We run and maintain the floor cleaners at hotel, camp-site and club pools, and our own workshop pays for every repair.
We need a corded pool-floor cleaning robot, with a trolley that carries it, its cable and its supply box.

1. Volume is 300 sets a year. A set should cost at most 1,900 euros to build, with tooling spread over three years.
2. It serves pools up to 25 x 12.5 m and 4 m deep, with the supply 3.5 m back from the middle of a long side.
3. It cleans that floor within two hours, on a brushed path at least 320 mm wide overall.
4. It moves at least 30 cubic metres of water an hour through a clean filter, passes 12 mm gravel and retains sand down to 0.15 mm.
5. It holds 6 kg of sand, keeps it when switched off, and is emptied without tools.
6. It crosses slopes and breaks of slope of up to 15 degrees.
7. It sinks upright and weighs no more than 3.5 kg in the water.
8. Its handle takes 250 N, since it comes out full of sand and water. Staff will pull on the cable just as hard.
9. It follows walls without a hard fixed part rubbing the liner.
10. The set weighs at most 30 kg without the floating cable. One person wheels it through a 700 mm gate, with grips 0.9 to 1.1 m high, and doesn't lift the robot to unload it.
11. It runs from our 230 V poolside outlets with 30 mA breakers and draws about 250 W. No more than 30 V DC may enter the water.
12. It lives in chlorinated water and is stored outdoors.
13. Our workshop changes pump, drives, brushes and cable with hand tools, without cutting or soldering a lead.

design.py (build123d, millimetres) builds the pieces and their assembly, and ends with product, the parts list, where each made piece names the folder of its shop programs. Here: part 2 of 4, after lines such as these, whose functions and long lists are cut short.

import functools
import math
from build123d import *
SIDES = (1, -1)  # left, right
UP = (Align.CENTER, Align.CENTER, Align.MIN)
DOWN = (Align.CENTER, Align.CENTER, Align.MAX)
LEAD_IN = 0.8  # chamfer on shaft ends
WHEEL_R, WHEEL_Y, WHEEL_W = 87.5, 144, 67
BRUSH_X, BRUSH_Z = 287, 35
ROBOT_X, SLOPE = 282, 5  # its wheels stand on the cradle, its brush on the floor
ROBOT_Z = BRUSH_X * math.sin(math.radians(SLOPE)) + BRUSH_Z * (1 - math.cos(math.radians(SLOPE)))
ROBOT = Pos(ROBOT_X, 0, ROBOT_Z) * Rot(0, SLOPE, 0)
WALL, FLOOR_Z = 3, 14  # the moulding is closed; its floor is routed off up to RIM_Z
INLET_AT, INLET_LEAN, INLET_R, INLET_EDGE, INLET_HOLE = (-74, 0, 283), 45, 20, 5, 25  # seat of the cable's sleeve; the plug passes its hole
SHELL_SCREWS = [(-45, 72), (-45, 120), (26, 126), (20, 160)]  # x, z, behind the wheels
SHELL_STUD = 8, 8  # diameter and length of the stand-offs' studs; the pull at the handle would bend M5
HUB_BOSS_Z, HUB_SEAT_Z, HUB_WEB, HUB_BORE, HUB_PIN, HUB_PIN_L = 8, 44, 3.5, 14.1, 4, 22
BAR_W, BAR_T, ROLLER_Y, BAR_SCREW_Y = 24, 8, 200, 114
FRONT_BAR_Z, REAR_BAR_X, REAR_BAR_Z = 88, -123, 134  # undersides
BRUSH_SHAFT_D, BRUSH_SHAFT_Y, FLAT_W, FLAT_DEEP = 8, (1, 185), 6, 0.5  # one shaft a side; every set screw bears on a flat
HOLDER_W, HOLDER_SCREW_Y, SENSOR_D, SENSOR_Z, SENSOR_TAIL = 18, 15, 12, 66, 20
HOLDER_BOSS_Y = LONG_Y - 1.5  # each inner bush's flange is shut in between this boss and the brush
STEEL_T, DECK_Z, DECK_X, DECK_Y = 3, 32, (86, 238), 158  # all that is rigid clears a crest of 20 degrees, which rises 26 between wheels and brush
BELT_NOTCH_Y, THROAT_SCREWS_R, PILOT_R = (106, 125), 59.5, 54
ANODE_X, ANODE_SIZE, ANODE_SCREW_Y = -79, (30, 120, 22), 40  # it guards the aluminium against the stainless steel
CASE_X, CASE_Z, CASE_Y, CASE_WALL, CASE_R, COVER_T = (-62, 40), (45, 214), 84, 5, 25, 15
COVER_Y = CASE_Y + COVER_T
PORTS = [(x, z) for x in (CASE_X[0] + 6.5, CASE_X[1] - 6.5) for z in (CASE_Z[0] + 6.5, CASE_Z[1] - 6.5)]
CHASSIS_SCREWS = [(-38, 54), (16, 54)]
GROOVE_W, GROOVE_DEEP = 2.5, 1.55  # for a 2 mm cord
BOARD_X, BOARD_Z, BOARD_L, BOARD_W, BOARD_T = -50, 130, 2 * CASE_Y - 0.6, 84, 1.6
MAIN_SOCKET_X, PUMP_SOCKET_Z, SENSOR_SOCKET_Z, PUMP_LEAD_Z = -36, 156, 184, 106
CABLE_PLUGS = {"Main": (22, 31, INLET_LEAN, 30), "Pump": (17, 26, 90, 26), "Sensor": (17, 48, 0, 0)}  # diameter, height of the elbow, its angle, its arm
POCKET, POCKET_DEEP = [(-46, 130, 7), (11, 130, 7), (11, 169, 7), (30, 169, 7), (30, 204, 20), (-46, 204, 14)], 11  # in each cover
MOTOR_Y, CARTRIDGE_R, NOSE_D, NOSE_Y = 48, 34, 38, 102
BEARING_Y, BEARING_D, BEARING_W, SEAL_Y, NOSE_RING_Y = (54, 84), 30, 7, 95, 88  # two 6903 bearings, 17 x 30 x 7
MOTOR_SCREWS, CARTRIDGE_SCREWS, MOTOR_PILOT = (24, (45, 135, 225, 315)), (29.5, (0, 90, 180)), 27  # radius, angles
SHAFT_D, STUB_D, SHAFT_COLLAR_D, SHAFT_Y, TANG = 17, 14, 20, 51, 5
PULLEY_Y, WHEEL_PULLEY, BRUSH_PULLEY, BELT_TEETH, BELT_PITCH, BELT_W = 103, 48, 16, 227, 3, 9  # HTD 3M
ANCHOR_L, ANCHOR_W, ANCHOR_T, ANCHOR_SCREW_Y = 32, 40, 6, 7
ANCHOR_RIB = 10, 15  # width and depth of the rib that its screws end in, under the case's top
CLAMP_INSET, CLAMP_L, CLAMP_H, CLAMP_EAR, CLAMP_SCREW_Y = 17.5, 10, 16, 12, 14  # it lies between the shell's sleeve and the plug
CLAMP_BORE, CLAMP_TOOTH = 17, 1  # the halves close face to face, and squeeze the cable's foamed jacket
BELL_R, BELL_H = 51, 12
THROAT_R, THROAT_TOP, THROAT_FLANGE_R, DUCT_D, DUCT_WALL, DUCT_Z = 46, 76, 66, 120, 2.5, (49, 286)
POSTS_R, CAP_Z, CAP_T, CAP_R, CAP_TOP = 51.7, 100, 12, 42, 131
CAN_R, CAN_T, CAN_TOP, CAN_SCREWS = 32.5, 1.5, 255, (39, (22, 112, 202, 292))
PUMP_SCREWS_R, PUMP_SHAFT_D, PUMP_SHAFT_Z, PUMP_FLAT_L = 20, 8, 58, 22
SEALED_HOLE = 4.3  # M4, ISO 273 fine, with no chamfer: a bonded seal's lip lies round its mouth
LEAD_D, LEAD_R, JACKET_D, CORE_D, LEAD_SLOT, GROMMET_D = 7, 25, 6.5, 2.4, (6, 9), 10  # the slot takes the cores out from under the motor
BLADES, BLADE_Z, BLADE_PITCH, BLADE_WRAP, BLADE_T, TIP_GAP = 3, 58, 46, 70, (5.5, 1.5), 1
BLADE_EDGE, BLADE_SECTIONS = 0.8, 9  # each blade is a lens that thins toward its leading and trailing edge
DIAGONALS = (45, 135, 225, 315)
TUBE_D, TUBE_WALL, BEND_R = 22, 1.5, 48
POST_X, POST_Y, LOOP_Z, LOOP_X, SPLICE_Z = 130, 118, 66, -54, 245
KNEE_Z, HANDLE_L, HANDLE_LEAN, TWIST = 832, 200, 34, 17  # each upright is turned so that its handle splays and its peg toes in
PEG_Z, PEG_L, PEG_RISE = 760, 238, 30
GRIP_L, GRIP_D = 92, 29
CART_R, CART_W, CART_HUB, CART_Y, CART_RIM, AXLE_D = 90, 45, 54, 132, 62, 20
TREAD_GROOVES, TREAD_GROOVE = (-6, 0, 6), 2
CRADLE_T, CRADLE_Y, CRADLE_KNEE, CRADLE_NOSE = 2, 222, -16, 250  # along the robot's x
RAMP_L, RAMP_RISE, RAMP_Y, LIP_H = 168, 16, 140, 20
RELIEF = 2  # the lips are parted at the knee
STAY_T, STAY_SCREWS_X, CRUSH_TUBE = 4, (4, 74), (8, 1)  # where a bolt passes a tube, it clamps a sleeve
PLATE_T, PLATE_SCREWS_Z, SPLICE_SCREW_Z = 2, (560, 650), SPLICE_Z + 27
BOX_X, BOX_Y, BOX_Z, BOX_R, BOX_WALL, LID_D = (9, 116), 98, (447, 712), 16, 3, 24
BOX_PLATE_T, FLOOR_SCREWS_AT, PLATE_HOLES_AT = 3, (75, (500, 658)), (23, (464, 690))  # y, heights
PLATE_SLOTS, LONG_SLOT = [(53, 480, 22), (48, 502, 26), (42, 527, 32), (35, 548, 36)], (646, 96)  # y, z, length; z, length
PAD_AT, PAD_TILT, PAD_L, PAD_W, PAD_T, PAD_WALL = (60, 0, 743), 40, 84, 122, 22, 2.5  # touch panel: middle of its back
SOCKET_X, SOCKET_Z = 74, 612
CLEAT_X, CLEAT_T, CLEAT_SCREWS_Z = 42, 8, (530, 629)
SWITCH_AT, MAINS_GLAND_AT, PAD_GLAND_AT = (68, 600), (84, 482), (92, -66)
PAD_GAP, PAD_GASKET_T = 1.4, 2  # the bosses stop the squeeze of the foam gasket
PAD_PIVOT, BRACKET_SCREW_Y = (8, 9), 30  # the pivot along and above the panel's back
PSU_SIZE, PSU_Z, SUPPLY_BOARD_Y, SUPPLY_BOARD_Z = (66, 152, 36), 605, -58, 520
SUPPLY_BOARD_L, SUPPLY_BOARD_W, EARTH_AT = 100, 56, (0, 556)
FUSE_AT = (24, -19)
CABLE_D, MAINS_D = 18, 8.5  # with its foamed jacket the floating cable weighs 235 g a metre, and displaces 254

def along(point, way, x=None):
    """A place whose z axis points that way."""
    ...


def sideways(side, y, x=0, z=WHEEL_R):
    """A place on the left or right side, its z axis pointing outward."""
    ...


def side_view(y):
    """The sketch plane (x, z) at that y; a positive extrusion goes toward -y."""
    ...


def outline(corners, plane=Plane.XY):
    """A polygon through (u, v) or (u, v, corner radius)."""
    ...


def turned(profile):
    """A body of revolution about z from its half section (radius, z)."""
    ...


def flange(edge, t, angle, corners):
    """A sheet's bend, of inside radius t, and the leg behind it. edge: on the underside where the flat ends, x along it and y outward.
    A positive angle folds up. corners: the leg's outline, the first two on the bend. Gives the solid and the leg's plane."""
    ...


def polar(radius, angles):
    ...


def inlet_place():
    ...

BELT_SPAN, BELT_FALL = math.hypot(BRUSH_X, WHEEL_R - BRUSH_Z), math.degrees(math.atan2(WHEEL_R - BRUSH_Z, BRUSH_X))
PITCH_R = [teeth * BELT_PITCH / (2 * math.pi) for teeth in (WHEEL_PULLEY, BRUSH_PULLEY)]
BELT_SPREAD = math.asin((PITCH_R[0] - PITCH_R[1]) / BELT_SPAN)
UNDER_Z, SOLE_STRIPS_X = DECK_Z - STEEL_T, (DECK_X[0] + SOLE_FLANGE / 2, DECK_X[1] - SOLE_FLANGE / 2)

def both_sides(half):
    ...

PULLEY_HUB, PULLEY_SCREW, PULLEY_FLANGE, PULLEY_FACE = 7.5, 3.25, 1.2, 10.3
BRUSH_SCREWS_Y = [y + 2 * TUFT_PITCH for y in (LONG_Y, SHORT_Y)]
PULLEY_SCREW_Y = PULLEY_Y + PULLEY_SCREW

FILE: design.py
def make_brush_shaft():
    with BuildPart() as shaft:
        with Locations((0, 0, BRUSH_SHAFT_Y[0])):
            Cylinder(BRUSH_SHAFT_D / 2, BRUSH_SHAFT_Y[1] - BRUSH_SHAFT_Y[0], align=UP)
        chamfer(shaft.edges().filter_by(GeomType.CIRCLE), LEAD_IN)
        with Locations(*[(BRUSH_SHAFT_D - FLAT_DEEP, 0, y) for y in (*BRUSH_SCREWS_Y, PULLEY_SCREW_Y)]):
            Box(BRUSH_SHAFT_D, BRUSH_SHAFT_D, FLAT_W, mode=Mode.SUBTRACT)
    return shaft.part


def make_sensor_holder():
    """Hangs under the middle of the bar, with the sensor above the brush shafts' inner bushes."""
    half = BAR_W / 2
    with BuildPart() as holder:
        web = [(-half, FRONT_BAR_Z), (-half, SENSOR_Z - 12, 10), (-9, BRUSH_Z - 9, 8), (9, BRUSH_Z - 9, 8), (half, SENSOR_Z - 12, 10), (half, FRONT_BAR_Z)]
        extrude(outline(web, side_view(HOLDER_W / 2)), HOLDER_W)
        with BuildSketch(Plane.XY.offset(FRONT_BAR_Z)):
            RectangleRounded(BAR_W, 2 * HOLDER_SCREW_Y + 12, 4)
            with Locations(*[(0, s * HOLDER_SCREW_Y) for s in SIDES]):
                Circle(4.5 / 2, mode=Mode.SUBTRACT)
        extrude(amount=-5)
        with Locations(along((0, 0, SENSOR_Z), (1, 0, 0))):
            Cylinder(11.5, 2 * half + 6)
            Cylinder(SENSOR_D / 2 + 0.1, 4 * half, mode=Mode.SUBTRACT)
        with Locations(sideways(1, 0, 0, BRUSH_Z)):
            Cylinder(8, 2 * HOLDER_BOSS_Y)
            Cylinder(5, 2 * HOLDER_BOSS_Y, mode=Mode.SUBTRACT)
    return holder.part


# ---- Dry housing, in the robot's frame

CASE_MIDDLE, CASE_SIZE = (sum(CASE_X) / 2, sum(CASE_Z) / 2), (CASE_X[1] - CASE_X[0], CASE_Z[1] - CASE_Z[0])
CASE_SOCKETS = {  # thread and place
    "Main": (20, along((MAIN_SOCKET_X, 0, CASE_Z[1]), (0, 0, 1), (-1, 0, 0))),
    "Pump": (16, along((CASE_X[1], 0, PUMP_SOCKET_Z), (1, 0, 0), (0, 0, -1))),
    "Sensor": (16, along((CASE_X[1], 0, SENSOR_SOCKET_Z), (1, 0, 0), (0, 0, -1))),
}
SOCKET_TAIL = 12
PORT_DEEP, BLIND_DEEP, COVER_SINK = 14, 12, 5.2
ANCHOR_X = INLET_AT[0] + (INLET_AT[2] - CASE_Z[1]) * math.tan(math.radians(INLET_LEAN))  # in line with the cable
ANCHOR_SCREWS = [(ANCHOR_X, s * ANCHOR_SCREW_Y) for s in SIDES]
CLAMP = inlet_place() * Pos(0, 0, -CLAMP_INSET)  # z runs out along the cable, y toward the saddle
CLAMP_SCREWS = [along((s * CLAMP_SCREW_Y, -CLAMP_EAR, 0), (0, -1, 0), (1, 0, 0)) for s in SIDES]


def case_outline(inset, radius):
    with BuildSketch() as sketch:
        with Locations(CASE_MIDDLE):
            RectangleRounded(CASE_SIZE[0] - 2 * inset, CASE_SIZE[1] - 2 * inset, radius)
    return sketch.sketch


def case_section():
    """The extrusion (x, z), with screw ports in its corners, two guides for the board and a rib for the cable's anchor."""
    back = CASE_X[0] + CASE_WALL
    with BuildSketch() as section:
        add(case_outline(0, 6.5))
        add(case_outline(CASE_WALL, CASE_R), mode=Mode.SUBTRACT)
        with Locations((ANCHOR_X, CASE_Z[1])):
            Rectangle(*ANCHOR_RIB, align=(Align.CENTER, Align.MAX))
        fillet(section.vertices().sort_by_distance((ANCHOR_X, CASE_Z[1] - ANCHOR_RIB[1], 0))[:4], 2)
        for s in SIDES:
            with Locations((back - 1, BOARD_Z + s * (BOARD_W / 2 + 0.7))):
                Rectangle(BOARD_X + BOARD_T + 2.5 - back + 1, 5, align=(Align.MIN, Align.CENTER))
        with Locations((BOARD_X + BOARD_T / 2, BOARD_Z)):
            Rectangle(BOARD_T + 0.3, BOARD_W + 0.4, mode=Mode.SUBTRACT)
        with Locations(*PORTS):
            Circle(4.2 / 2, mode=Mode.SUBTRACT)
    return section.sketch


def make_case():
    with BuildPart() as case:
        extrude(side_view(CASE_Y) * case_section(), 2 * CASE_Y, dir=(0, -1, 0))
        with Locations(*[sideways(s, CASE_Y, x, z) for s in SIDES for x, z in PORTS]):
            Cylinder(2.5, PORT_DEEP, align=DOWN, mode=Mode.SUBTRACT)
        for d, place in CASE_SOCKETS.values():
            with Locations(place):
                Cylinder(d / 2, SOCKET_TAIL, align=DOWN, mode=Mode.SUBTRACT)
        with Locations(*[(x, y, CASE_Z[1]) for x, y in ANCHOR_SCREWS]):
            Cylinder(2.5, BLIND_DEEP, align=DOWN, mode=Mode.SUBTRACT)
    return case.part


def clamp_half(side):
    """One jaw of the cord grip, on that side of y. Two teeth run round its seat."""
    half, end, seat = ANCHOR_W / 2, CLAMP_L / 2, CLAMP_BORE / 2
    back = [(half, 0), (half, side * CLAMP_EAR), (seat, side * CLAMP_EAR, 1), (seat, side * CLAMP_H, 2)]
    teeth = [(seat, end / 2 - 1.5), (seat - CLAMP_TOOTH, end / 2 - 0.5), (seat - CLAMP_TOOTH, end / 2), (seat, end / 2 + 1), (seat, end - 1), (seat + 1, end)]
    with BuildPart() as jaw:
        extrude(outline([*back, *[(-x, *rest) for x, *rest in back[::-1]]]), end, both=True)
        add(turned([(0, -end), *[(r, -z) for r, z in teeth[::-1]], *teeth, (0, end)]), mode=Mode.SUBTRACT)
    return jaw.part


def make_cable_anchor():
    """A foot on the case, and two cheeks that straddle the main plug and carry the upper jaw."""
    top = CASE_Z[1] + ANCHOR_T
    root = [(CLAMP * Pos(0, y, -CLAMP_L / 2)).position for y in (-CLAMP_EAR, 0)]
    cheek = [(ANCHOR_X - ANCHOR_L / 2, top), (ANCHOR_X + ANCHOR_L / 2, top), *[(p.X, p.Z) for p in root]]
    with BuildPart() as anchor:
        with Locations((ANCHOR_X, 0, CASE_Z[1])):
            Box(ANCHOR_L, ANCHOR_W, ANCHOR_T, align=UP)
        for s in SIDES:
            extrude(outline(cheek, side_view(s * ANCHOR_W / 2)), ANCHOR_T, dir=(0, -s, 0))
        add(CLAMP * clamp_half(-1))
        with Locations(*[(x, y, top) for x, y in ANCHOR_SCREWS]):
            Cylinder(5.5 / 2, ANCHOR_T, align=DOWN, mode=Mode.SUBTRACT)
        with Locations(*[CLAMP * place for place in CLAMP_SCREWS]):
            Cylinder(4.5 / 2, CLAMP_EAR, align=DOWN, mode=Mode.SUBTRACT)
    return anchor.part


def make_cable_saddle():
    with BuildPart() as saddle:
        add(clamp_half(1))
        with Locations(*CLAMP_SCREWS):
            Cylinder(3.4 / 2, 2 * CLAMP_EAR, align=DOWN, mode=Mode.SUBTRACT)
    return saddle.part


def seal_track(grow):
    """The line of the covers' O-ring, in the middle of the case's wall."""
    return case_outline(CASE_WALL / 2 - grow, CASE_R + CASE_WALL / 2 + grow)


def round_wheel_axis(radius, angles):
    """Places (x, z) about the wheel axis; the angle runs from the front downward."""
    return [(x, WHEEL_R - z) for x, z in polar(radius, angles)]


def make_left_cover():
    with BuildPart() as cover:
        extrude(side_view(COVER_Y) * case_outline(0, 6.5), COVER_T, dir=(0, -1, 0))
        extrude(side_view(CASE_Y) * (seal_track(GROOVE_W / 2) - seal_track(-GROOVE_W / 2)), GROOVE_DEEP, dir=(0, 1, 0), mode=Mode.SUBTRACT)
        extrude(outline(POCKET, side_view(CASE_Y)), POCKET_DEEP, dir=(0, 1, 0), mode=Mode.SUBTRACT)
        with Locations(sideways(1, CASE_Y)):
            Cylinder(NOSE_D / 2, COVER_T, align=UP, mode=Mode.SUBTRACT)
            Cone(NOSE_D / 2 + 1, NOSE_D / 2, 1, align=UP, mode=Mode.SUBTRACT)
        with Locations(*[sideways(1, COVER_Y, x, z) for x, z in PORTS]):
            CounterBoreHole(5.5 / 2, 5, COVER_SINK, COVER_T)
        for d, places in ((SHELL_STUD[0], SHELL_SCREWS), (5, CHASSIS_SCREWS)):
            with Locations(*[sideways(1, COVER_Y, x, z) for x, z in places]):
                Cylinder(d / 2, BLIND_DEEP, align=DOWN, mode=Mode.SUBTRACT)
        with Locations(*[sideways(1, CASE_Y, x, z) for x, z in round_wheel_axis(*CARTRIDGE_SCREWS)]):
            Cylinder(2, BLIND_DEEP, align=UP, mode=Mode.SUBTRACT)
    return cover.part


def make_right_cover():
    with BuildPart() as cover:
        add(mirror(make_left_cover(), Plane.XZ, mode=Mode.PRIVATE))
    return cover.part


def make_cover_seal():
    with BuildPart() as cord:
        track = seal_track(0).faces()[0].outer_wire()
        with BuildSketch(Plane(track @ 0, z_dir=track % 0)):
            Circle(1)
        sweep(path=track)
    return cord.part


# The round pieces of a wheel drive: z is the distance from the robot's middle, y points down on the left and up on the right
CLIP_Y = BEARING_Y[1] + BEARING_W
NOSE_GROOVE, BORE_GROOVE, SHAFT_GROOVE = (NOSE_D - 3.2, NOSE_RING_Y - 1.3, NOSE_RING_Y + 1.3), (31.4, CLIP_Y, CLIP_Y + 1.3), (16.2, BEARING_Y[0] - 1.1, BEARING_Y[0])  # diameter, from, to
CARTRIDGE_OUTSIDE = [(NOSE_D / 2 - 1, NOSE_Y), (NOSE_D / 2 - 0.03, NOSE_Y - 1.5), (NOSE_D / 2 - 0.03, CASE_Y), (CARTRIDGE_R, CASE_Y), (CARTRIDGE_R, MOTOR_Y)]
CARTRIDGE_INSIDE = [(BEARING_D / 2 + 0.5, NOSE_Y), (BEARING_D / 2, NOSE_Y - 1), (BEARING_D / 2, BEARING_Y[0]), (MOTOR_PILOT / 2, BEARING_Y[0]), (MOTOR_PILOT / 2, MOTOR_Y)]
CARTRIDGE_HOLES = polar(CARTRIDGE_SCREWS[0], (0, 90, 180, 270))  # one is spare, so that the piece fits either side
SHAFT_END, STEP_Y, COLLAR_Y = WHEEL_Y + HUB_SEAT_Z, WHEEL_Y + HUB_BOSS_Z - 1, (CLIP_Y, SEAL_Y - 1)
PIN_Y = WHEEL_Y + HUB_BOSS_Z + 3.5
SEAT_D, TRACK_D = SHAFT_D + 0.01, SHAFT_D - 0.02  # k5 under the bearings; h7 under seal and pulley
# The collar stands where the shaft is bent most, and the circlip's groove at the inner end, where it isn't
SHAFT_OUTER = [(STUB_D / 2 - 0.8, SHAFT_END), (STUB_D / 2, SHAFT_END - 2), (STUB_D / 2, STEP_Y), (TRACK_D / 2 - 0.8, STEP_Y), (TRACK_D / 2, STEP_Y - 2.5), (TRACK_D / 2, COLLAR_Y[1]), (SHAFT_COLLAR_D / 2, COLLAR_Y[1])]
SHAFT_INNER = [(SEAT_D / 2 - 0.5, SHAFT_Y), (SEAT_D / 2, SHAFT_Y + 0.5), (SEAT_D / 2, COLLAR_Y[0]), (SHAFT_COLLAR_D / 2, COLLAR_Y[0])]
SHAFT_TAP_DEEP, SLOT_DEEP = 17, 10
SPACER_D, SPACER_WALL, SPACER_L = 21.1, 2, BEARING_Y[1] - BEARING_Y[0] - BEARING_W  # between the inner rings


def groove(d, z0, z1, to):
    """The room of a groove whose floor has the diameter d; it opens toward the diameter to."""
    return turned([(d / 2, z0), (to / 2, z0), (to / 2, z1), (d / 2, z1)])


def make_cartridge():
    with BuildPart() as cartridge:
        add(turned(CARTRIDGE_OUTSIDE + CARTRIDGE_INSIDE[::-1]))
        add([groove(*NOSE_GROOVE, NOSE_D + 2), groove(*BORE_GROOVE, BEARING_D - 2)], mode=Mode.SUBTRACT)
        with Locations(*[(x, y, CASE_Y) for x, y in polar(*MOTOR_SCREWS)]):
            CounterBoreHole(4.5 / 2, 4, 4.5, CASE_Y)
        with Locations(*[(x, y, CASE_Y) for x, y in CARTRIDGE_HOLES]):
            Cylinder(4.5 / 2, CASE_Y, align=DOWN, mode=Mode.SUBTRACT)
    return cartridge.part


def make_wheel_shaft():
    with BuildPart() as shaft:
        add(turned([(0, SHAFT_END), *SHAFT_OUTER, *SHAFT_INNER[::-1], (0, SHAFT_Y)]))
        add(groove(*SHAFT_GROOVE, SHAFT_D + 2), mode=Mode.SUBTRACT)
        with Locations((0, 0, SHAFT_END)):
            Cylinder(3, SHAFT_TAP_DEEP, align=DOWN, mode=Mode.SUBTRACT)
        with Locations((0, 0, SHAFT_Y)):  # takes the gearmotor's tang
            Box(2 * SHAFT_D, TANG, SLOT_DEEP, align=UP, mode=Mode.SUBTRACT)
        with Locations(along((0, 0, PIN_Y), (1, 0, 0))):
            Cylinder(HUB_PIN / 2, 2 * SHAFT_D, mode=Mode.SUBTRACT)
        with Locations((0, FLAT_DEEP - SHAFT_D, PULLEY_SCREW_Y)):  # for the pulley's screw
            Box(SHAFT_D, SHAFT_D, FLAT_W, mode=Mode.SUBTRACT)
    return shaft.part


def tube(d, wall, length):
    with BuildPart() as pipe:
        Cylinder(d / 2, length, align=UP)
        Cylinder(d / 2 - wall, length, align=UP, mode=Mode.SUBTRACT)
    return pipe.part


def make_bearing_spacer():
    return tube(SPACER_D, SPACER_WALL, SPACER_L)


def make_control_board():
    with BuildPart() as board:
        Box(BOARD_L, BOARD_W, BOARD_T, align=UP)
    return board.part


# ---- Pump: about the tower's axis, at the robot's heights

DUCT_BORE, DUCT_L = DUCT_D - 2 * DUCT_WALL, DUCT_Z[1] - DUCT_Z[0]
DUCT_LEAD, DUCT_LEAD_ANGLE, DUCT_LEAD_R = 1, 20, (0.5, 2)  # lead-in for the O-ring to ISO 3601-2: depth, angle, rounding of its outer and inner edge
DUCT_MOUTH = [(DUCT_BORE / 2 + DUCT_LEAD, DUCT_L, DUCT_LEAD_R[0]), (DUCT_BORE / 2, DUCT_L - DUCT_LEAD / math.tan(math.radians(DUCT_LEAD_ANGLE)), DUCT_LEAD_R[1])]
THROAT_OUTSIDE = [(DUCT_BORE / 2 - 1.1, THROAT_TOP), (DUCT_BORE / 2 - 0.1, THROAT_TOP - 1), (DUCT_BORE / 2 - 0.1, DUCT_Z[0]), (THROAT_FLANGE_R, DUCT_Z[0])]
THROAT_PILOT = [(PILOT_R - 0.7, UNDER_Z), (PILOT_R - 0.2, UNDER_Z + 0.5), (PILOT_R - 0.2, DECK_Z), (THROAT_FLANGE_R, DECK_Z)]
THROAT_INSIDE = [(THROAT_R + 0.5, THROAT_TOP), (THROAT_R, THROAT_TOP - 1), (THROAT_R, UNDER_Z + BELL_H), (BELL_R, UNDER_Z)]
INSERT_DEEP = 12
CAP_FACE, CAP_BEARING_Z, CAP_SEALS_Z = CAP_Z + CAP_T, CAP_TOP - 9, (CAP_Z, CAP_TOP - 16.3)  # bearing 608; two seals 8 x 19 x 7, with grease between them
EAR_W, EAR_R = 10, POSTS_R + 5
CAP_OUTSIDE = [(CAN_R - 1.2, CAP_TOP), (CAN_R - 0.15, CAP_TOP - 2), (CAN_R - 0.15, CAP_FACE), (EAR_R + 0.5, CAP_FACE), (EAR_R + 0.5, CAP_Z)]
CAP_INSIDE = [(11.4, CAP_TOP), (11, CAP_TOP - 0.6), (11, CAP_BEARING_Z), (9.5, CAP_BEARING_Z), (9.5, CAP_SEALS_Z[1]), (7, CAP_SEALS_Z[1])]
CAP_WET_SIDE = [(10, CAP_Z), (9.5, CAP_Z + 0.7), (9.5, CAP_Z + 7), (7, CAP_Z + 7)]
CAP_GROOVE = (2 * CAN_R - 4.6, CAP_FACE + 3.5, CAP_FACE + 7.5)  # O-ring 60 x 3
CAN_FILLET, CAN_NOSE, POST_TUBE = 1.5, 8, (8, 1.5)
JACKET_R, POTTING_TOP = LEAD_R + 10, CAP_FACE + 7  # the lead's jacket ends at that radius


def make_throat():
    """An open intake, so that leaves and gravel reach the bag."""
    with BuildPart() as throat:
        add(turned(THROAT_OUTSIDE + THROAT_PILOT[::-1] + THROAT_INSIDE[::-1]))
        with Locations(*[(x, y, THROAT_TOP) for x, y in polar(POSTS_R, DIAGONALS)]):  # for brass inserts
            Cylinder(2.5, INSERT_DEEP, align=DOWN, mode=Mode.SUBTRACT)
        with Locations(*[(x, y, DECK_Z) for x, y in polar(THROAT_SCREWS_R, DIAGONALS)]):
            Cylinder(3, INSERT_DEEP, align=UP, mode=Mode.SUBTRACT)
    return throat.part


def make_duct():
    with BuildPart() as duct:
        add(turned([(DUCT_BORE / 2, 0), (DUCT_D / 2, 0), (DUCT_D / 2, DUCT_L), *DUCT_MOUTH]))
        with Locations(along((0, 0, PUMP_LEAD_Z - DUCT_Z[0]), (-1, 0, 0))):
            Cylinder(GROMMET_D / 2, DUCT_D, align=UP, mode=Mode.SUBTRACT)
    return duct.part


def make_post():
    return tube(*POST_TUBE, CAP_Z - THROAT_TOP)


def cap_outline():
    with BuildSketch() as plan:
        Circle(CAP_R)
        for angle in DIAGONALS[:2]:
            SlotCenterToCenter(2 * POSTS_R, EAR_W, rotation=angle)
        fillet([v for v in plan.vertices() if abs(math.hypot(v.X, v.Y) - CAP_R) < 0.01 and min(abs(v.X), abs(v.Y)) > 1], 7)
    return plan.sketch


def lead_way():
    """Two drilled holes that meet: the cores turn a corner in them."""
    with BuildPart() as holes:
        for way in ((0, 0, 1), (-1, 0, 0)):
            with Locations(along((-LEAD_R, 0, PUMP_LEAD_Z), way)):
                add(turned([(0, -0.3 * LEAD_D), (LEAD_D / 2, 0), (LEAD_D / 2, CAP_R), (0, CAP_R)]))
    return holes.part


def make_pump_cap():
    with BuildPart() as cap:
        add(turned(CAP_OUTSIDE + CAP_WET_SIDE + CAP_INSIDE[::-1]))
        extrude(cap_outline(), CAP_TOP, dir=(0, 0, 1), mode=Mode.INTERSECT)
        add([groove(*CAP_GROOVE, 2 * CAN_R + 2), lead_way()], mode=Mode.SUBTRACT)
        for d, places in ((4.5, polar(POSTS_R, DIAGONALS)), (SEALED_HOLE, polar(PUMP_SCREWS_R, DIAGONALS)), (3, polar(*CAN_SCREWS))):
            with Locations(*[(x, y, CAP_TOP) for x, y in places]):
                Cylinder(d / 2, CAP_TOP, align=DOWN, mode=Mode.SUBTRACT)
        with Locations((-LEAD_R, 0, CAP_TOP)):
            Box(CAP_R, *LEAD_SLOT, align=(Align.MAX, Align.CENTER, Align.MAX), mode=Mode.SUBTRACT)
    return cap.part


def make_potting():
    """Epoxy round the jacket's end and the bared cores, so that no water creeps in along the lead."""
    with BuildPart() as resin:
        add(lead_way())
        Cylinder(CAP_R, POTTING_TOP, align=UP, mode=Mode.INTERSECT)
        with Locations(along((-JACKET_R, 0, PUMP_LEAD_Z), (-1, 0, 0))):
            Cylinder(JACKET_D / 2, CAP_R, align=UP, mode=Mode.SUBTRACT)
        with BuildLine() as cores:
            FilletPolyline((-JACKET_R - 1, 0, PUMP_LEAD_Z), (-LEAD_R, 0, PUMP_LEAD_Z), (-LEAD_R, 0, POTTING_TOP + 1), radius=3.1 * CORE_D)
        with BuildSketch(Plane.YZ.offset(-JACKET_R - 1)):
            with Locations((0, PUMP_LEAD_Z)):
                SlotOverall(2 * CORE_D + 0.1, CORE_D + 0.1)
        sweep(path=cores.wire(), mode=Mode.SUBTRACT)
    return resin.part


def make_pump_can():
    """z runs from the closed end to the flange."""
    deep, t = CAN_TOP - CAP_FACE, CAN_T
    with BuildPart() as can:
        add(turned([(0, 0), (CAN_R, 0, CAN_NOSE), (CAN_R, deep, CAN_FILLET + t), (CAP_R + 1, deep), (CAP_R + 1, deep - t), (CAN_R + t, deep - t, CAN_FILLET), (CAN_R + t, -t, CAN_NOSE + t), (0, -t)]))
        with Locations(*[(x, -y, deep) for x, y in polar(*CAN_SCREWS)]):
            Cylinder(3.4 / 2, t, align=DOWN, mode=Mode.SUBTRACT)
    return can.part


def blade_section(share):
    """A blade's section through the axis, that far from its leading edge (0) to its trailing edge (1)."""
    root, tip = (BLADE_EDGE + (t - BLADE_EDGE) * 4 * share * (1 - share) for t in BLADE_T)
    reach, turn = THROAT_R - TIP_GAP, share * BLADE_WRAP
    return Pos(0, 0, BLADE_Z + BLADE_PITCH * turn / 360) * Rot(0, 0, turn) * outline([(10, -root / 2), (reach, -tip / 2), (reach, tip / 2), (10, root / 2)], Plane.XZ)


def make_impeller():
    """An open propeller that passes gravel; its hub flares out over the seal, and throws the sand clear."""
    with BuildPart() as blade:
        loft([blade_section(k / (BLADE_SECTIONS - 1)) for k in range(BLADE_SECTIONS)])
    with BuildPart() as impeller:
        add(turned([(0, PUMP_SHAFT_Z - 8), (8, PUMP_SHAFT_Z - 8), (11, BLADE_Z - 3.5), (11, CAP_Z - 12), (14, CAP_Z - 3), (14, CAP_Z - 1), (0, CAP_Z - 1)]))
        with PolarLocations(0, BLADES):
            add(blade.part)
        with Locations((0, 0, PUMP_SHAFT_Z)):
            add(pump_shaft_end(0.15, CAP_Z), mode=Mode.SUBTRACT)
            Cylinder(4.5 / 2, 20, align=DOWN, mode=Mode.SUBTRACT)
        with Locations((0, 0, PUMP_SHAFT_Z - 5)):
            Cylinder(4, 10, align=DOWN, mode=Mode.SUBTRACT)
    return impeller.part


def pump_shaft_end(play, length):
    with BuildPart() as end:
        Cylinder(PUMP_SHAFT_D / 2 + play, length, align=UP)
        with Locations((PUMP_SHAFT_D - 1 + play, 0, 0)):  # flat
            Box(PUMP_SHAFT_D, 2 * PUMP_SHAFT_D, PUMP_FLAT_L - 4 * play, align=UP, mode=Mode.SUBTRACT)
    return end.part


# ---- Trolley


def tube_along(corners):
    """A bent tube through these corner points."""
    with BuildPart() as tube:
        with BuildLine() as path:
            FilletPolyline(*corners, radius=BEND_R)
        with BuildSketch(Plane(corners[0], z_dir=Vector(corners[1]) - Vector(corners[0]))):
            Circle(TUBE_D / 2)
            Circle(TUBE_D / 2 - TUBE_WALL, mode=Mode.SUBTRACT)
        sweep(path=path.wire())
    return tube.part


def post_place(side):
    """An upright's axis at the floor: its handle leans to -x of this place and its peg points to +x."""
    return Pos(POST_X, side * POST_Y, 0) * Rot(0, 0, -side * TWIST)


HANDLE_WAY = Vector(-math.sin(math.radians(HANDLE_LEAN)), 0, math.cos(math.radians(HANDLE_LEAN)))
HANDLE_END = Vector(0, 0, KNEE_Z) + HANDLE_WAY * HANDLE_L
CRUSH_HOLE = CRUSH_TUBE[0] + 0.1
UPRIGHT, UPRIGHT_HOLES = [(0, 0, SPLICE_Z + 2), (0, 0, KNEE_Z), tuple(HANDLE_END)], [(SPLICE_SCREW_Z, 5.5), *[(z, CRUSH_HOLE) for z in PLATE_SCREWS_Z]]
LOOP = [(x, s * POST_Y, z) for s in SIDES for x, z in ((POST_X, SPLICE_Z), (POST_X, LOOP_Z), (LOOP_X, LOOP_Z))[::s]]


def make_base_loop():
    with BuildPart() as loop:
        add(tube_along(LOOP))
        with Locations(*[sideways(1, 0, x, LOOP_Z) for x in STAY_SCREWS_X]):
            Cylinder(CRUSH_HOLE / 2, 3 * POST_Y, mode=Mode.SUBTRACT)
    return loop.part


def upright(side):
    with BuildPart() as post:
        add(tube_along(UPRIGHT))
        for z, d in UPRIGHT_HOLES:
            with Locations(along((0, 0, z), (*polar(1, [side * TWIST])[0], 0))):
                Cylinder(d / 2, 2 * TUBE_D, mode=Mode.SUBTRACT)
    return post.part


def make_left_upright():
    return upright(1)


def make_right_upright():
    return upright(-1)


def make_peg():
    """Along x from the upright's axis; its root is coped to the upright."""
    with BuildPart() as peg:
        with BuildSketch(Plane.YZ):
            Circle(PEG_D / 2)
            Circle(PEG_D / 2 - PEG_WALL, mode=Mode.SUBTRACT)
        extrude(amount=PEG_L)
        with Locations(Rot(0, PEG_RISE, 0)):
            Cylinder(TUBE_D / 2, 80, mode=Mode.SUBTRACT)
            Box(12, 40, 80, mode=Mode.SUBTRACT)
    return peg.part


def make_peg_plug():
    return turned([(0, -12), (7, -12), (8.05, -10), (8.05, 0), (10, 0), (10, 4, 2), (0, 4)])


def make_grip():
    """Pushed over a handle whose end is at z = 0; the finger ribs face -x."""
    bore = TUBE_D / 2 - 0.25
    with BuildPart() as grip:
        add(turned([(bore, 4 - GRIP_L), (GRIP_D / 2, 4 - GRIP_L, 1), (GRIP_D / 2 - 0.5, 4, 3), (0, 4), (0, 0), (bore, 0)]))
        for k in range(4):
            add(Pos(-3, 0, -6 - 19 * k) * turned([(0, -8), (10.5, -8), (15.5, 0, 4), (10.5, 8), (0, 8)]))
        Cylinder(bore, GRIP_L, align=DOWN, mode=Mode.SUBTRACT)
    return grip.part

def make_cart_wheel_centre():
    z0, z1 = (CART_HUB - CART_W) / 2 + 1, (CART_HUB + CART_W) / 2 - 1
    with BuildPart() as centre:
        add(turned([(AXLE_D / 2 + 0.1, 0), (17, 0), (18, z0 + 4), (CART_RIM - 6, z0 + 4), (CART_RIM - 5, z0), (CART_RIM, z0), (CART_RIM, z1), (CART_RIM - 5, z1), (CART_RIM - 6, z1 - 4), (18, z1 - 4), (17, CART_HUB), (AXLE_D / 2 + 0.1, CART_HUB)]))
        for k in range(10):  # five pockets a side, between those of the other side
            pocket = outline([(20, -4, 1.5), (50, -16, 2), (55, 0, 40), (50, 16, 2), (20, 4, 1.5)], Plane.XY.offset(z0 + 7 if k % 2 else z1 - 7))
            extrude(Rot(0, 0, 36 * k) * pocket, CART_W, dir=(0, 0, 1 if k % 2 else -1), mode=Mode.SUBTRACT)
    return centre.part


def make_cart_tyre():
    z0, z1 = (CART_HUB - CART_W) / 2, (CART_HUB + CART_W) / 2
    wall = lambda z, s: [(CART_RIM, z + s), (CART_RIM + 9, z + s), (CART_RIM + 10, z), (CART_RIM + 13, z), (CART_RIM + 14, z + s), (CART_R, z + 2 * s, 11)]
    tread = [(CART_R - deep * TREAD_GROOVE, CART_HUB / 2 + z + s * TREAD_GROOVE / 2) for z in TREAD_GROOVES for deep, s in ((0, -1), (1, -1), (1, 1), (0, 1))]
    return turned(wall(z0, 1) + tread + wall(z1, -1)[::-1])


SPLICE_R = TUBE_D / 2 - TUBE_WALL - 0.15
SPLICE = [(8.5, 52), (SPLICE_R, 50), (SPLICE_R, 2), (TUBE_D / 2, 2), (TUBE_D / 2, 0), (SPLICE_R, 0), (SPLICE_R, -20)]
STAY_Y, SLEEVE_TUBE, PEG_D, PEG_WALL = POST_Y - TUBE_D / 2, (25, 2), 20, 2
AXLE_HALF, AXLE_TAP_DEEP = CART_Y + CART_HUB + 0.5, 20


def make_splice():
    """Welded into the base loop; the upright slips over it"""
    with BuildPart() as pin:
        add(turned([(0, SPLICE[0][1]), *SPLICE, (0, SPLICE[-1][1])]))
        with Locations(along((0, 0, SPLICE_SCREW_Z - SPLICE_Z), (1, 0, 0))):
            Cylinder(5.5 / 2, TUBE_D, mode=Mode.SUBTRACT)
    return pin.part


def make_crush_sleeve():
    return tube(*CRUSH_TUBE, TUBE_D)


def make_axle():
    with BuildPart() as axle:
        Cylinder(AXLE_D / 2, 2 * AXLE_HALF)
        chamfer(axle.edges().filter_by(GeomType.CIRCLE), LEAD_IN)
        with Locations(*[along((0, 0, s * AXLE_HALF), (0, 0, s)) for s in SIDES]):
            Cylinder(4, AXLE_TAP_DEEP, align=DOWN, mode=Mode.SUBTRACT)
    return axle.part


def make_axle_sleeve():
    return tube(*SLEEVE_TUBE, CART_Y - STAY_Y - 0.5)


def under_cradle(x, depth=CRADLE_T):
    """The product's (x, z) of a point that deep under the robot's ground."""
    point = (ROBOT * Pos(x, 0, -depth)).position
    return point.X, point.Z


def make_stay():
    """Links the axle, the base loop and the cradle; drawn in (x, z)."""
    knee, tip = under_cradle(CRADLE_KNEE), under_cradle(150)
    with BuildPart() as stay:
        extrude(outline([(-18, CART_R + 18, 17), (-18, CART_R - 8, 17), (2, LOOP_Z - 12, 14), (66, LOOP_Z - 14, 60), (140, 22, 80), (255, 2, 60), (tip[0], 2), tip, knee, (150, 44, 80), (80, LOOP_Z + 13, 30), (24, LOOP_Z + 13, 6), (18, CART_R + 18, 17)]), STAY_T)
        with Locations((0, CART_R, STAY_T)):
            Hole(AXLE_D / 2 + 0.1)
        with Locations(*[(x, LOOP_Z, STAY_T) for x in STAY_SCREWS_X]):
            Hole(5.5 / 2)
    return stay.part


def make_cradle():
    """In the robot's frame: a floor that slopes to the ground, two ramps behind the wheels, and lips to stand on."""
    t, flat_y, start = CRADLE_T, CRADLE_Y - 2 * CRADLE_T, CRADLE_KNEE + RELIEF
    lip = lambda x: (ROBOT_Z - x * math.sin(math.radians(SLOPE))) / math.cos(math.radians(SLOPE)) - 2 * t
    with BuildPart() as cradle:
        plan = [(CRADLE_KNEE + 3, RAMP_Y - 4), (CRADLE_KNEE + 3, RAMP_Y), (CRADLE_KNEE, RAMP_Y), (CRADLE_KNEE, flat_y - 3), (start, flat_y - 3), (start, flat_y), (140, flat_y), (140, flat_y - 3), (CRADLE_NOSE, flat_y - 3, 30)]
        extrude(outline(both_sides([(CRADLE_KNEE, RAMP_Y - 4), *plan]), Plane.XY.offset(-t)), t)
        for s in SIDES:
            add(flange(Plane((0, s * flat_y, -t), x_dir=(s, 0, 0), z_dir=(0, 0, 1)), t, -90, [(s * start, 0), (s * 140, 0), (s * 140, lip(140), 2), (s * start, lip(start), 2)])[0])
            corners = [(s * RAMP_Y, 0), (s * (flat_y - 3), 0), (s * (flat_y - 3), RELIEF), (s * flat_y, RELIEF), (s * flat_y, RAMP_L), (s * RAMP_Y, RAMP_L, 12)]
            ramp, slope = flange(Plane((CRADLE_KNEE, 0, -t), x_dir=(0, 1, 0), z_dir=(0, 0, 1)), t, RAMP_RISE, corners)
            edge = Plane(slope.from_local_coords((s * flat_y, 0, 0)), x_dir=-s * slope.y_dir, z_dir=slope.z_dir)
            add([ramp, flange(edge, t, -90, [(-s * RELIEF, 0), (-s * RAMP_L, 0), (-s * RAMP_L, LIP_H - 2 * t, 6), (-s * RELIEF, LIP_H - 2 * t, 2)])[0]])
    return cradle.part


# ---- Supply box, in the product's frame

BOX_MID, BOX_H, BOX_FLOOR = sum(BOX_Z) / 2, BOX_Z[1] - BOX_Z[0], BOX_X[1] - BOX_WALL
LID_X = BOX_X[0] + LID_D
LID_SCREWS = [(s * (BOX_Y - 13), BOX_MID + u * (BOX_H / 2 - 13)) for s in SIDES for u in SIDES]
PSU_HOLES, TERMINALS_X = [(u * 24, s * 66) for s in SIDES for u in SIDES], 25
PSU_SCREWS, FLOOR_SCREWS = [(y, PSU_Z + z) for z, y in PSU_HOLES], [(s * FLOOR_SCREWS_AT[0], z) for s in SIDES for z in FLOOR_SCREWS_AT[1]]
BOARD_HOLES = [(u * (SUPPLY_BOARD_L / 2 - 5), s * (SUPPLY_BOARD_W / 2 - 5)) for s in SIDES for u in SIDES]
PILLARS = [(SUPPLY_BOARD_Y + v, SUPPLY_BOARD_Z + u) for u, v in BOARD_HOLES]
FLOOR_HOLES = [(4.5, FLOOR_SCREWS), (3.4, PILLARS)]
EARTH_SPACER_D, EARTH_SPACER_L, SEALING_T = 7, 5, 1  # each screw through plate or wall has a bonded seal, and sealant on its thread
SOCKET_SCREWS = [(SOCKET_X + s * 16, SOCKET_Z + u * 35) for s in SIDES for u in SIDES]
PAD = Pos(PAD_AT) * Rot(0, -PAD_TILT, 0)
PIVOT = (PAD * Pos(PAD_PIVOT[0], 0, PAD_PIVOT[1])).position
PAD_SCREWS = [(u * (PAD_L / 2 - 6), s * (PAD_W / 2 - 6)) for s in SIDES for u in SIDES]
PAD_LEAD_AT, PAD_BOSS_R = (28, -36), 2.6
WALL_BOLTS = [*[sideways(-1, BOX_Y, x, z) for x, z in SOCKET_SCREWS], *[sideways(1, BOX_Y, CLEAT_X, z) for z in CLEAT_SCREWS_Z], *[Pos(PIVOT.X, s * BRACKET_SCREW_Y, BOX_Z[1]) for s in SIDES]]


def make_box_plate():
    """The power supply's heat sink, left bare under the supply and round the earth stud; drawn in (y, z)."""
    z0, z1 = BOX_Z[0] + 2, BOX_Z[1] + 14
    ear0, ear1, wide = PLATE_SCREWS_Z[0] - 22, PLATE_SCREWS_Z[1] + 22, POST_Y + 11
    half = [(BOX_Y - 2, z0, 8), (BOX_Y - 2, ear0 - 20, 12), (wide, ear0, 10), (wide, ear1, 10), (BOX_Y - 2, ear1 + 20, 12), (BOX_Y - 2, z1, 8)]
    with BuildPart() as plate:
        with BuildSketch():
            add(outline(half + [(-y, z, r) for y, z, r in half[::-1]]))
            small = [(s * PLATE_HOLES_AT[0], z) for s in SIDES for z in PLATE_HOLES_AT[1]]
            for d, places in (*FLOOR_HOLES, (4, [EARTH_AT]), (4.5, [*PSU_SCREWS, *small]), (5.5, [(s * POST_Y, z) for s in SIDES for z in PLATE_SCREWS_Z])):
                with Locations(*places):
                    Circle(d / 2, mode=Mode.SUBTRACT)
            for s in SIDES:  # ornamental slots, which the box's floor closes
                for y, z, length in PLATE_SLOTS:
                    with Locations((s * y, z)):
                        SlotOverall(length, 4, rotation=s * 45, mode=Mode.SUBTRACT)
            with Locations((0, LONG_SLOT[0])):
                SlotOverall(LONG_SLOT[1], 4, mode=Mode.SUBTRACT)
        extrude(amount=BOX_PLATE_T)
    return plate.part


def box_shell(x0, x1, closed, edge):
    """A tray between two x; its floor is at the end named."""
    with BuildPart() as tray:
        with BuildSketch(Plane.YZ.offset(x0)):
            with Locations((0, BOX_MID)):
                RectangleRounded(2 * BOX_Y, BOX_H, BOX_R)
        extrude(amount=x1 - x0)
        fillet(tray.faces().sort_by(Axis.X)[closed].edges(), edge)
        offset(amount=-BOX_WALL, openings=tray.faces().sort_by(Axis.X)[-1 - closed])
        with Locations(*[along((x0 + (0 if closed else 2), y, z), (1, 0, 0)) for y, z in LID_SCREWS]):
            Cylinder(7, x1 - x0 - 2, align=UP)
        with Locations(*[(LID_X + (9 if closed else -7), s * (BOX_Y - 3.5), BOX_MID + u * (BOX_H / 2 - 5)) for s in SIDES for u in SIDES]):  # hinge lugs
            Box(10, 7, 9)
    return tray.part


def make_box():
    with BuildPart() as box:
        add(box_shell(LID_X, BOX_X[1], -1, 3.5))
        for d, places in (*FLOOR_HOLES, (EARTH_SPACER_D + 0.2, [EARTH_AT])):
            with Locations(*[along((BOX_X[1], y, z), (1, 0, 0)) for y, z in places]):
                Hole(d / 2, BOX_WALL + 1)
        with Locations(*[along((LID_X, y, z), (1, 0, 0)) for y, z in LID_SCREWS]):
            Cylinder(2, 14, align=UP, mode=Mode.SUBTRACT)
        with Locations(*WALL_BOLTS):
            Hole(4.3 / 2, BOX_WALL + 1)
        with Locations((BOX_X[1], 0, PSU_Z)):  # the power supply stands on the plate, through this window
            Box(3 * BOX_WALL, PSU_SIZE[1] + 2, PSU_SIZE[0] + 2, mode=Mode.SUBTRACT)
        for d, place in ((16.2, sideways(1, BOX_Y, *MAINS_GLAND_AT)), (12.2, Pos(*PAD_GLAND_AT, BOX_Z[1]))):
            with Locations(place):
                Hole(d / 2, BOX_WALL + 1)
        with Locations(sideways(1, BOX_Y, *SWITCH_AT)):
            Box(22.1, 28.6, 3 * BOX_WALL, mode=Mode.SUBTRACT)
        with Locations(sideways(-1, BOX_Y, SOCKET_X, SOCKET_Z)):
            Box(30, 48, 3 * BOX_WALL, mode=Mode.SUBTRACT)
    return box.part


def make_lid():
    with BuildPart() as lid:
        add(box_shell(BOX_X[0], LID_X, 0, 8))
        with Locations(*[along((BOX_X[0], y, z), (-1, 0, 0)) for y, z in LID_SCREWS]):
            CounterBoreHole(4.5 / 2, 4.5, LID_D - 10, LID_D)
    return lid.part


def make_cleat():
    """Two horns for the mains lead, drawn in (y, z) from the box's side."""
    top, horn = BOX_H / 2 - 10, 36
    half = [(0, top - 40), (28, top - 40, 4), (28, top, 3), (horn, top, 3), (horn, top - 54, 10), (8, top - 60, 10)]
    with BuildPart() as cleat:
        extrude(outline(both_sides(half), Plane.XY.offset(-CLEAT_T / 2)), CLEAT_T)
        with Locations(*[along((0, z - BOX_MID, 0), (1, 0, 0)) for z in CLEAT_SCREWS_Z]):
            Cylinder(4.3 / 2, 10, align=UP, mode=Mode.SUBTRACT)
    return cleat.part


def make_panel_bracket():
    t, flat_y, high = PLATE_T, PAD_W / 2 - PLATE_T, PIVOT.Z - BOX_Z[1] - 2 * PLATE_T
    with BuildPart() as bracket:
        Box(24, 2 * flat_y, t, align=UP)
        for s in SIDES:
            add(flange(Plane((0, s * flat_y, 0), x_dir=(s, 0, 0), z_dir=(0, 0, 1)), t, 90, [(-12, 0), (12, 0), (12, high + 10, 10), (-12, high + 10, 10)])[0])
        with Locations(*[(0, s * BRACKET_SCREW_Y, t) for s in SIDES]):
            Hole(4.5 / 2)
        with Locations(sideways(1, 0, 0, PIVOT.Z - BOX_Z[1])):
            Cylinder(4.5 / 2, 2 * PAD_W, mode=Mode.SUBTRACT)
    return bracket.part


def make_panel_case():
    with BuildPart() as case:
        with BuildSketch():
            RectangleRounded(PAD_L, PAD_W, 8)
        extrude(amount=PAD_T)
        fillet(case.faces().sort_by(Axis.Z)[-1].edges(), 4)
        with BuildSketch():
            RectangleRounded(PAD_L - 2 * PAD_WALL, PAD_W - 2 * PAD_WALL, 8 - PAD_WALL)
        extrude(amount=PAD_T - PAD_WALL, mode=Mode.SUBTRACT)
        with Locations((0, 0, PAD_T)):  # window
            Box(56, 97, 6, mode=Mode.SUBTRACT)
        with Locations(*PAD_SCREWS):
            Cylinder(4, PAD_T - 2, align=UP)
            Cylinder(PAD_BOSS_R, PAD_GAP, align=DOWN)
            Cylinder(2.3 / 2, 20, mode=Mode.SUBTRACT)
        with Locations(*[sideways(s, PAD_W / 2, *PAD_PIVOT) for s in SIDES]):  # for the knobs' inserts
            Cylinder(5, 8, align=DOWN)
            Cylinder(2.5, 9, align=DOWN, mode=Mode.SUBTRACT)
    return case.part


def make_panel_gasket():
    with BuildPart() as gasket:
        with BuildSketch():
            RectangleRounded(PAD_L, PAD_W, 8)
            RectangleRounded(PAD_L - 10, PAD_W - 10, 22, mode=Mode.SUBTRACT)
            with Locations(*PAD_SCREWS):
                Circle(PAD_BOSS_R + 0.1, mode=Mode.SUBTRACT)
        extrude(amount=PAD_GASKET_T)
    return gasket.part


def make_panel_back():
    with BuildPart() as back:
        with BuildSketch():
            RectangleRounded(PAD_L, PAD_W, 8)
            with Locations(*PAD_SCREWS):
                Circle(3.2 / 2, mode=Mode.SUBTRACT)
            with Locations(PAD_LEAD_AT):
                Circle(4, mode=Mode.SUBTRACT)
        extrude(amount=PLATE_T)
    return back.part


def make_supply_board():
    with BuildPart() as board:
        Box(SUPPLY_BOARD_L, SUPPLY_BOARD_W, BOARD_T, align=UP)
        with Locations(*[(u, v, BOARD_T) for u, v in BOARD_HOLES]):
            Hole(3.2 / 2)
        with Locations((*FUSE_AT, BOARD_T)):  # for the fuse holder's peg
            Hole(2.4 / 2)
    return board.part


# ---- Bought parts, to their catalogue sizes


def socket(size, z, deep):
    with BuildPart() as key:
        with BuildSketch(Plane.XY.offset(z)):
            RegularPolygon(size / 2, 6, major_radius=False)
        extrude(amount=-deep)
    return key.part


def shank(d, length):
    return [(0, -length), (0.38 * d, -length), (d / 2, 0.12 * d - length), (d / 2, 0)]


KEY = {3: 2.5, 4: 3, 5: 4, 6: 5, 8: 6}


def cap_screw(d, length):
    r = {3: 5.5, 4: 7, 5: 8.5, 6: 10}[d] / 2
    return turned([*shank(d, length), (r, 0), (r, 0.9 * d), (0.9 * r, d), (0, d)]) - socket(KEY[d], d, 0.55 * d)


def button_screw(d, length):
    r, high = {3: 5.7, 4: 7.6, 5: 9.5, 6: 10.5, 8: 14}[d] / 2, 0.55 * d
    return turned([*shank(d, length), (r, 0), (r, 0.15 * high), (0.9 * r, 0.42 * high), (0.68 * r, 0.78 * high), (0.42 * r, high), (0, high)]) - socket(0.6 * d, high, 0.6 * high)


def sunk_screw(d, length):
    return turned([*shank(d, length)[:3], (d / 2, -0.62 * d), (1.12 * d, 0), (0, 0)]) - socket(0.6 * d, 0, 0.44 * d)


def clinch_stud(d, length):
    """Its head lies flush in the sheet."""
    return turned([(0, 0), *[(r, -z) for r, z in shank(d, length)[::-1]]])


def set_screw(d, length):
    return turned([*shank(d, length), (0, 0)]) - socket(d / 2, 0, d / 2)


def tapping_screw(d, length):
    r, high = 0.945 * d, 0.83 * d
    with BuildPart() as screw:
        add(turned([(0, -length), (0.1 * d, -length), (d / 2, 0.8 * d - length), (d / 2, 0), (r, 0), (r, 0.58 * high), (0.68 * r, high), (0, high)]))
        with Locations(Pos(0, 0, high), Pos(0, 0, high) * Rot(0, 0, 90)):
            Box(d, 0.22 * d, high, mode=Mode.SUBTRACT)
    return screw.part


def hexagon(size, z0, z1):
    return socket(size, z1, z1 - z0)


def nut(d, locking=True):
    size, high, top = {4: (7, 3.2, 5), 5: (8, 4.7, 6.2)}[d]
    with BuildPart() as body:
        add(hexagon(size, 0, high))
        if locking:
            Cylinder(0.47 * size, top, align=UP)
        Cylinder(d / 2, top, align=UP, mode=Mode.SUBTRACT)
    return body.part


def washer(bore, d, t):
    return tube(d, (d - bore) / 2, t)


def spring_pin(d, length):
    """Slotted, as it sits in its hole."""
    with BuildPart() as pin:
        add(turned([(0.3 * d, 0), (0.4 * d, 0), (d / 2, 0.2 * d), (d / 2, length - 0.2 * d), (0.4 * d, length), (0.3 * d, length)]))
        Box(d, 0.12 * d, length, align=(Align.MIN, Align.CENTER, Align.MIN), mode=Mode.SUBTRACT)
    return pin.part


def threaded_insert(d, length):
    return turned([(d / 2, 0), (d / 2 + 0.5, 0), (d / 2 + 0.5, -length), (d / 2, -length)])


def o_ring(bore, cord):
    with BuildPart() as ring:
        Torus((bore + cord) / 2, cord / 2)
    return ring.part


def bearing_rings(bore, d, width):
    """Inner and outer ring."""
    split_d = bore + 0.32 * (d - bore)
    return washer(bore, split_d, width), washer(split_d + 0.1, d, width)


def shaft_seal(d, outer):
    """Twin lip, 7 wide; its spring side faces +z."""
    r, big = d / 2, outer / 2
    return turned([(big - 0.4, 0), (big, 0.7), (big, 6.3), (big - 0.4, 7), (big - 1.3, 7), (big - 1.3, 2), (r + 2.1, 2), (r + 2.5, 6), (r + 1.6, 6.6), (r, 5), (r + 1.3, 2), (r, 0.7), (r, 0.3), (r + 1.5, 0)])


def circlip(inner, outer, t, lugs_r):
    with BuildPart() as clip:
        with BuildSketch():
            Circle(outer / 2)
            Circle(inner / 2, mode=Mode.SUBTRACT)
            with Locations(*polar(lugs_r, (90 - 180 / lugs_r, 90 + 180 / lugs_r))):
                Circle(1.5)
                Circle(0.7, mode=Mode.SUBTRACT)
            Rectangle(3.2, outer, align=(Align.CENTER, Align.MIN), mode=Mode.SUBTRACT)
        extrude(amount=t)
    return clip.part


def gland(d, bore, size, high):
    with BuildPart() as body:
        add(turned([(bore / 2, -8), (d / 2, -8), (d / 2, 0), (0.48 * size, 0), (0.48 * size, high - 5), (0.36 * size, high), (bore / 2, high)]))
        add([hexagon(size, 0, 3.5), hexagon(size, 7, high - 6)])
        Cylinder(bore / 2, 3 * high, mode=Mode.SUBTRACT)
    return body.part


def make_mains_gland():
    """Two screws draw a saddle on its end down on the cord's sheath."""
    with BuildPart() as body:
        add(gland(16, MAINS_D, 19, 23))
        with BuildSketch(Plane.XY.offset(22)):
            RectangleRounded(24, 14, 3)
            Circle(MAINS_D / 2, mode=Mode.SUBTRACT)
        extrude(amount=7)
        with Locations(*[along((s * 8, 7, 25.5), (0, 1, 0)) for s in SIDES]):
            Cylinder(2.7, 2, align=UP)
    return body.part


SOCKET_FLANGE, ENTRY_GROOVE, PLUG_REACH = 4, (2.1, 1.2), 8  # the groove takes an O-ring of 1.5 cord


def bulkhead_socket(d):
    """Screws into the wall at z = 0; the plug screws into its face."""
    r, (wide, deep), floor = d / 2, ENTRY_GROOVE, SOCKET_FLANGE - PLUG_REACH - 0.5
    return turned([(0, -SOCKET_TAIL), (r - 1, -SOCKET_TAIL), (r, 1 - SOCKET_TAIL), (r, deep), (r + wide, deep), (r + wide, 0), (r + 3, 0), (r + 3, SOCKET_FLANGE), (r - 2, SOCKET_FLANGE), (r - 2, floor), (0, floor)])


def cable_plug(name):
    """Mated with its socket, and drawn in one with its screw ring; from the elbow the cable leaves toward +x."""
    d, (body_d, elbow, lean, arm) = CASE_SOCKETS[name][0], CABLE_PLUGS[name]
    face, ring = SOCKET_FLANGE, SOCKET_FLANGE + 13
    with BuildPart() as plug:
        add(turned([(0, face - PLUG_REACH), (d / 2 - 2, face - PLUG_REACH), (d / 2 - 2, face), (d / 2 + 2, face), (d / 2 + 2, ring, 1), (body_d / 2, ring), (body_d / 2, elbow), (0, elbow)]))
        if arm:
            with Locations(Pos(0, 0, elbow) * Rot(0, lean, 0)):
                Sphere(body_d / 2 + 0.3)
                Cone(body_d / 2 - 0.2, body_d / 2 - 1, arm, align=UP)
    return plug.part


def make_inlet_sleeve():
    """It slides along the cable, and is pressed in when the shell is down."""
    bore, neck = CABLE_D / 2, INLET_HOLE / 2
    return turned([(bore, -WALL - 3), (neck - 0.5, -WALL - 3), (neck + 1.2, -WALL), (neck, -WALL), (neck, 0), (neck + 2.5, 0), (neck + 2.5, 5, 1), (neck + 0.5, 6), (neck - 0.5, 27, 2), (bore, 27)])


def make_anode():
    with BuildPart() as anode:
        Box(*ANODE_SIZE, align=UP)
        fillet(anode.edges().filter_by(Axis.Z), 5)
        with Locations(*[(0, s * ANODE_SCREW_Y, ANODE_SIZE[2]) for s in SIDES]):
            Hole(5.5 / 2)
    return anode.part


def gland_nut(d, size):
    with BuildPart() as body:
        add(hexagon(size, -4.5, 0))
        Cylinder(d / 2, 12, mode=Mode.SUBTRACT)
    return body.part


def stand_off(d, size, length, stud=None):
    """stud: its diameter and length."""
    with BuildPart() as body:
        add(hexagon(size, 0, length))
        if stud:
            add(turned([*shank(*stud), (0, 0)]))
        with Locations((0, 0, length)):
            Cylinder(d / 2, 10 if stud else length, align=DOWN, mode=Mode.SUBTRACT)
    return body.part


GEARBOX_L, GEARBOX_W, GEARBOX_H, GEARBOX_END, GEARMOTOR_D, GEARMOTOR_L = 66, 50, 33, 22, 42, 64


def make_gearbox():
    """Worm gearbox: its face lies on z = 0, and its motor toward +x."""
    with BuildPart() as box:
        with BuildSketch():
            with Locations((GEARBOX_L / 2 - GEARBOX_END, 0)):
                RectangleRounded(GEARBOX_L, GEARBOX_W, 6)
        extrude(amount=-GEARBOX_H)
        Cylinder(MOTOR_PILOT / 2 - 0.05, 2, align=UP)
        with Locations((0, 0, 3 - GEARBOX_H)):
            Cylinder(6.05, 2 * GEARBOX_H, align=UP, mode=Mode.SUBTRACT)
        with Locations(*polar(*MOTOR_SCREWS)):
            Cylinder(2, 11, align=DOWN, mode=Mode.SUBTRACT)
    return box.part


def make_gearmotor_can():
    with BuildPart() as can:
        with Locations(along((GEARBOX_L - GEARBOX_END, 0, -GEARBOX_H / 2), (1, 0, 0))):
            add(turned([(0, 0), (GEARMOTOR_D / 2, 0), (GEARMOTOR_D / 2, GEARMOTOR_L - 8, 2), (14, GEARMOTOR_L - 8), (14, GEARMOTOR_L, 1), (0, GEARMOTOR_L)]))  # the encoder under the cap
    return can.part


def make_gearmotor_shaft():
    end = SHAFT_Y + SLOT_DEEP - 0.5 - MOTOR_Y
    with BuildPart() as shaft:
        add(turned([(0, 3.1 - GEARBOX_H), (6, 3.1 - GEARBOX_H), (6, end - 0.5), (5.5, end), (0, end)]))
        with Locations(*[(0, s * (TANG / 2 + 2.97), 2.5) for s in SIDES]):
            Box(14, 6, end, align=UP, mode=Mode.SUBTRACT)
    return shaft.part


PUMP_MOTOR_D, PUMP_MOTOR_L, PUMP_TERMINALS_R = 59, 112, 19


def make_pump_motor():
    """Its rear boss is open, so that an anvil reaches the shaft's tail"""
    with BuildPart() as motor:
        add(turned([(4.05, 0), (8.5, 0), (8.5, -2), (10.98, -2), (10.98, 0), (PUMP_MOTOR_D / 2, 0), (PUMP_MOTOR_D / 2, PUMP_MOTOR_L, 3), (13, PUMP_MOTOR_L), (13, PUMP_MOTOR_L + 6, 2), (4.05, PUMP_MOTOR_L + 6),
                    (4.05, 92), (19, 92), (19, 14), (4.05, 14)]))
        with Locations(*polar(PUMP_SCREWS_R, DIAGONALS)):
            Cylinder(2, 11, align=UP, mode=Mode.SUBTRACT)
        with Locations((-PUMP_TERMINALS_R + 2, 0, PUMP_MOTOR_L)):  # terminals
            Box(4, 8, 7, align=UP)
    return motor.part


def make_pump_rotor():
    with BuildPart() as rotor:
        with Locations((0, 0, PUMP_SHAFT_Z - CAP_TOP)):
            add(pump_shaft_end(0, CAP_TOP - PUMP_SHAFT_Z + PUMP_MOTOR_L))
            Cylinder(2, 11, align=UP, mode=Mode.SUBTRACT)
        with Locations((0, 0, CAP_BEARING_Z - CAP_TOP)):  # seat of its front bearing, which lies in the cap
            Cylinder(PUMP_SHAFT_D / 2 + 0.005, 7, align=UP)
        with Locations((0, 0, 16)):
            Cylinder(18.5, 74, align=UP)
    return rotor.part


BELT_Y = PULLEY_Y + PULLEY_HUB + PULLEY_FLANGE + PULLEY_FACE / 2
# The belt is moved on, and each half of the brush turned, until teeth and grooves meet
BELT_RUN, BELT_LEAVES = BELT_SPAN * math.cos(BELT_SPREAD), BELT_FALL + 90 - math.degrees(BELT_SPREAD)
BELT_PHASE = BELT_LEAVES * WHEEL_PULLEY / 360 % 1
BRUSH_TURN = (BELT_LEAVES + (BELT_RUN / BELT_PITCH - BELT_PHASE) * 360 / BRUSH_PULLEY) % (360 / BRUSH_PULLEY)


def pulley(teeth, bore, hub):
    """Its set screw and one groove lie on +x."""
    tip = teeth * BELT_PITCH / (2 * math.pi) - 0.38
    with BuildPart() as wheel:
        Cylinder(hub / 2, PULLEY_HUB, align=UP)
        with Locations((0, 0, PULLEY_HUB), (0, 0, PULLEY_HUB + PULLEY_FLANGE + PULLEY_FACE)):
            Cylinder(tip + 2.3, PULLEY_FLANGE, align=UP)
        with BuildSketch(Plane.XY.offset(PULLEY_HUB + PULLEY_FLANGE)):
            Circle(tip)
            with PolarLocations(tip, teeth):
                SlotOverall(2.56, 1.9, mode=Mode.SUBTRACT)
        extrude(amount=PULLEY_FACE)
        Cylinder(bore / 2 + 0.01, 60, mode=Mode.SUBTRACT)
        with Locations(along((0, 0, PULLEY_SCREW), (1, 0, 0))):
            Cylinder(2, hub, align=UP, mode=Mode.SUBTRACT)
    return wheel.part


def make_belt():
    """In place round its pulleys: the wheel's at the origin, the brush's on +x."""
    (r1, r2), c, a, run = PITCH_R, BELT_SPAN, BELT_SPREAD, BELT_RUN
    small = r2 * (math.pi - 2 * a)
    pitch = (2 * run + small + r1 * (math.pi + 2 * a)) / BELT_TEETH

    def point(s, h):
        if s < run:
            return (r1 + h) * math.sin(a) + s * math.cos(a), (r1 + h) * math.cos(a) - s * math.sin(a)
        if (s := s - run) < small:
            return c + (r2 + h) * math.sin(a + s / r2), (r2 + h) * math.cos(a + s / r2)
        if (s := s - small) < run:
            return c + (r2 + h) * math.sin(a) - s * math.cos(a), -(r2 + h) * math.cos(a) - s * math.sin(a)
        return (r1 + h) * math.sin(a - (s - run) / r1), -(r1 + h) * math.cos(a - (s - run) / r1)

    teeth = [point((k + BELT_PHASE) * pitch + u, -0.36 - deep) for k in range(BELT_TEETH) for u, deep in ((-0.95, 0), (-0.45, 1.1), (0.45, 1.1), (0.95, 0))]
    top1, top2 = point(0, 0.8), point(run, 0.8)
    with BuildPart() as belt:
        with BuildLine() as back:
            Line(top1, top2)
            ThreePointArc(top2, (c + r2 + 0.8, 0), (top2[0], -top2[1]))
            Line((top2[0], -top2[1]), (top1[0], -top1[1]))
            ThreePointArc((top1[0], -top1[1]), (-r1 - 0.8, 0), top1)
        extrude(Face(back.wire(), [Wire.make_polygon(teeth)]), BELT_W, dir=(0, 0, 1))
    return belt.part


def make_sensor():
    return turned([(0, -SENSOR_TAIL), (3, -SENSOR_TAIL), (3, 4 - SENSOR_TAIL), (SENSOR_D / 2, 4 - SENSOR_TAIL), (SENSOR_D / 2, 15), (8, 15), (8, 17.5, 1), (0, 17.5)])
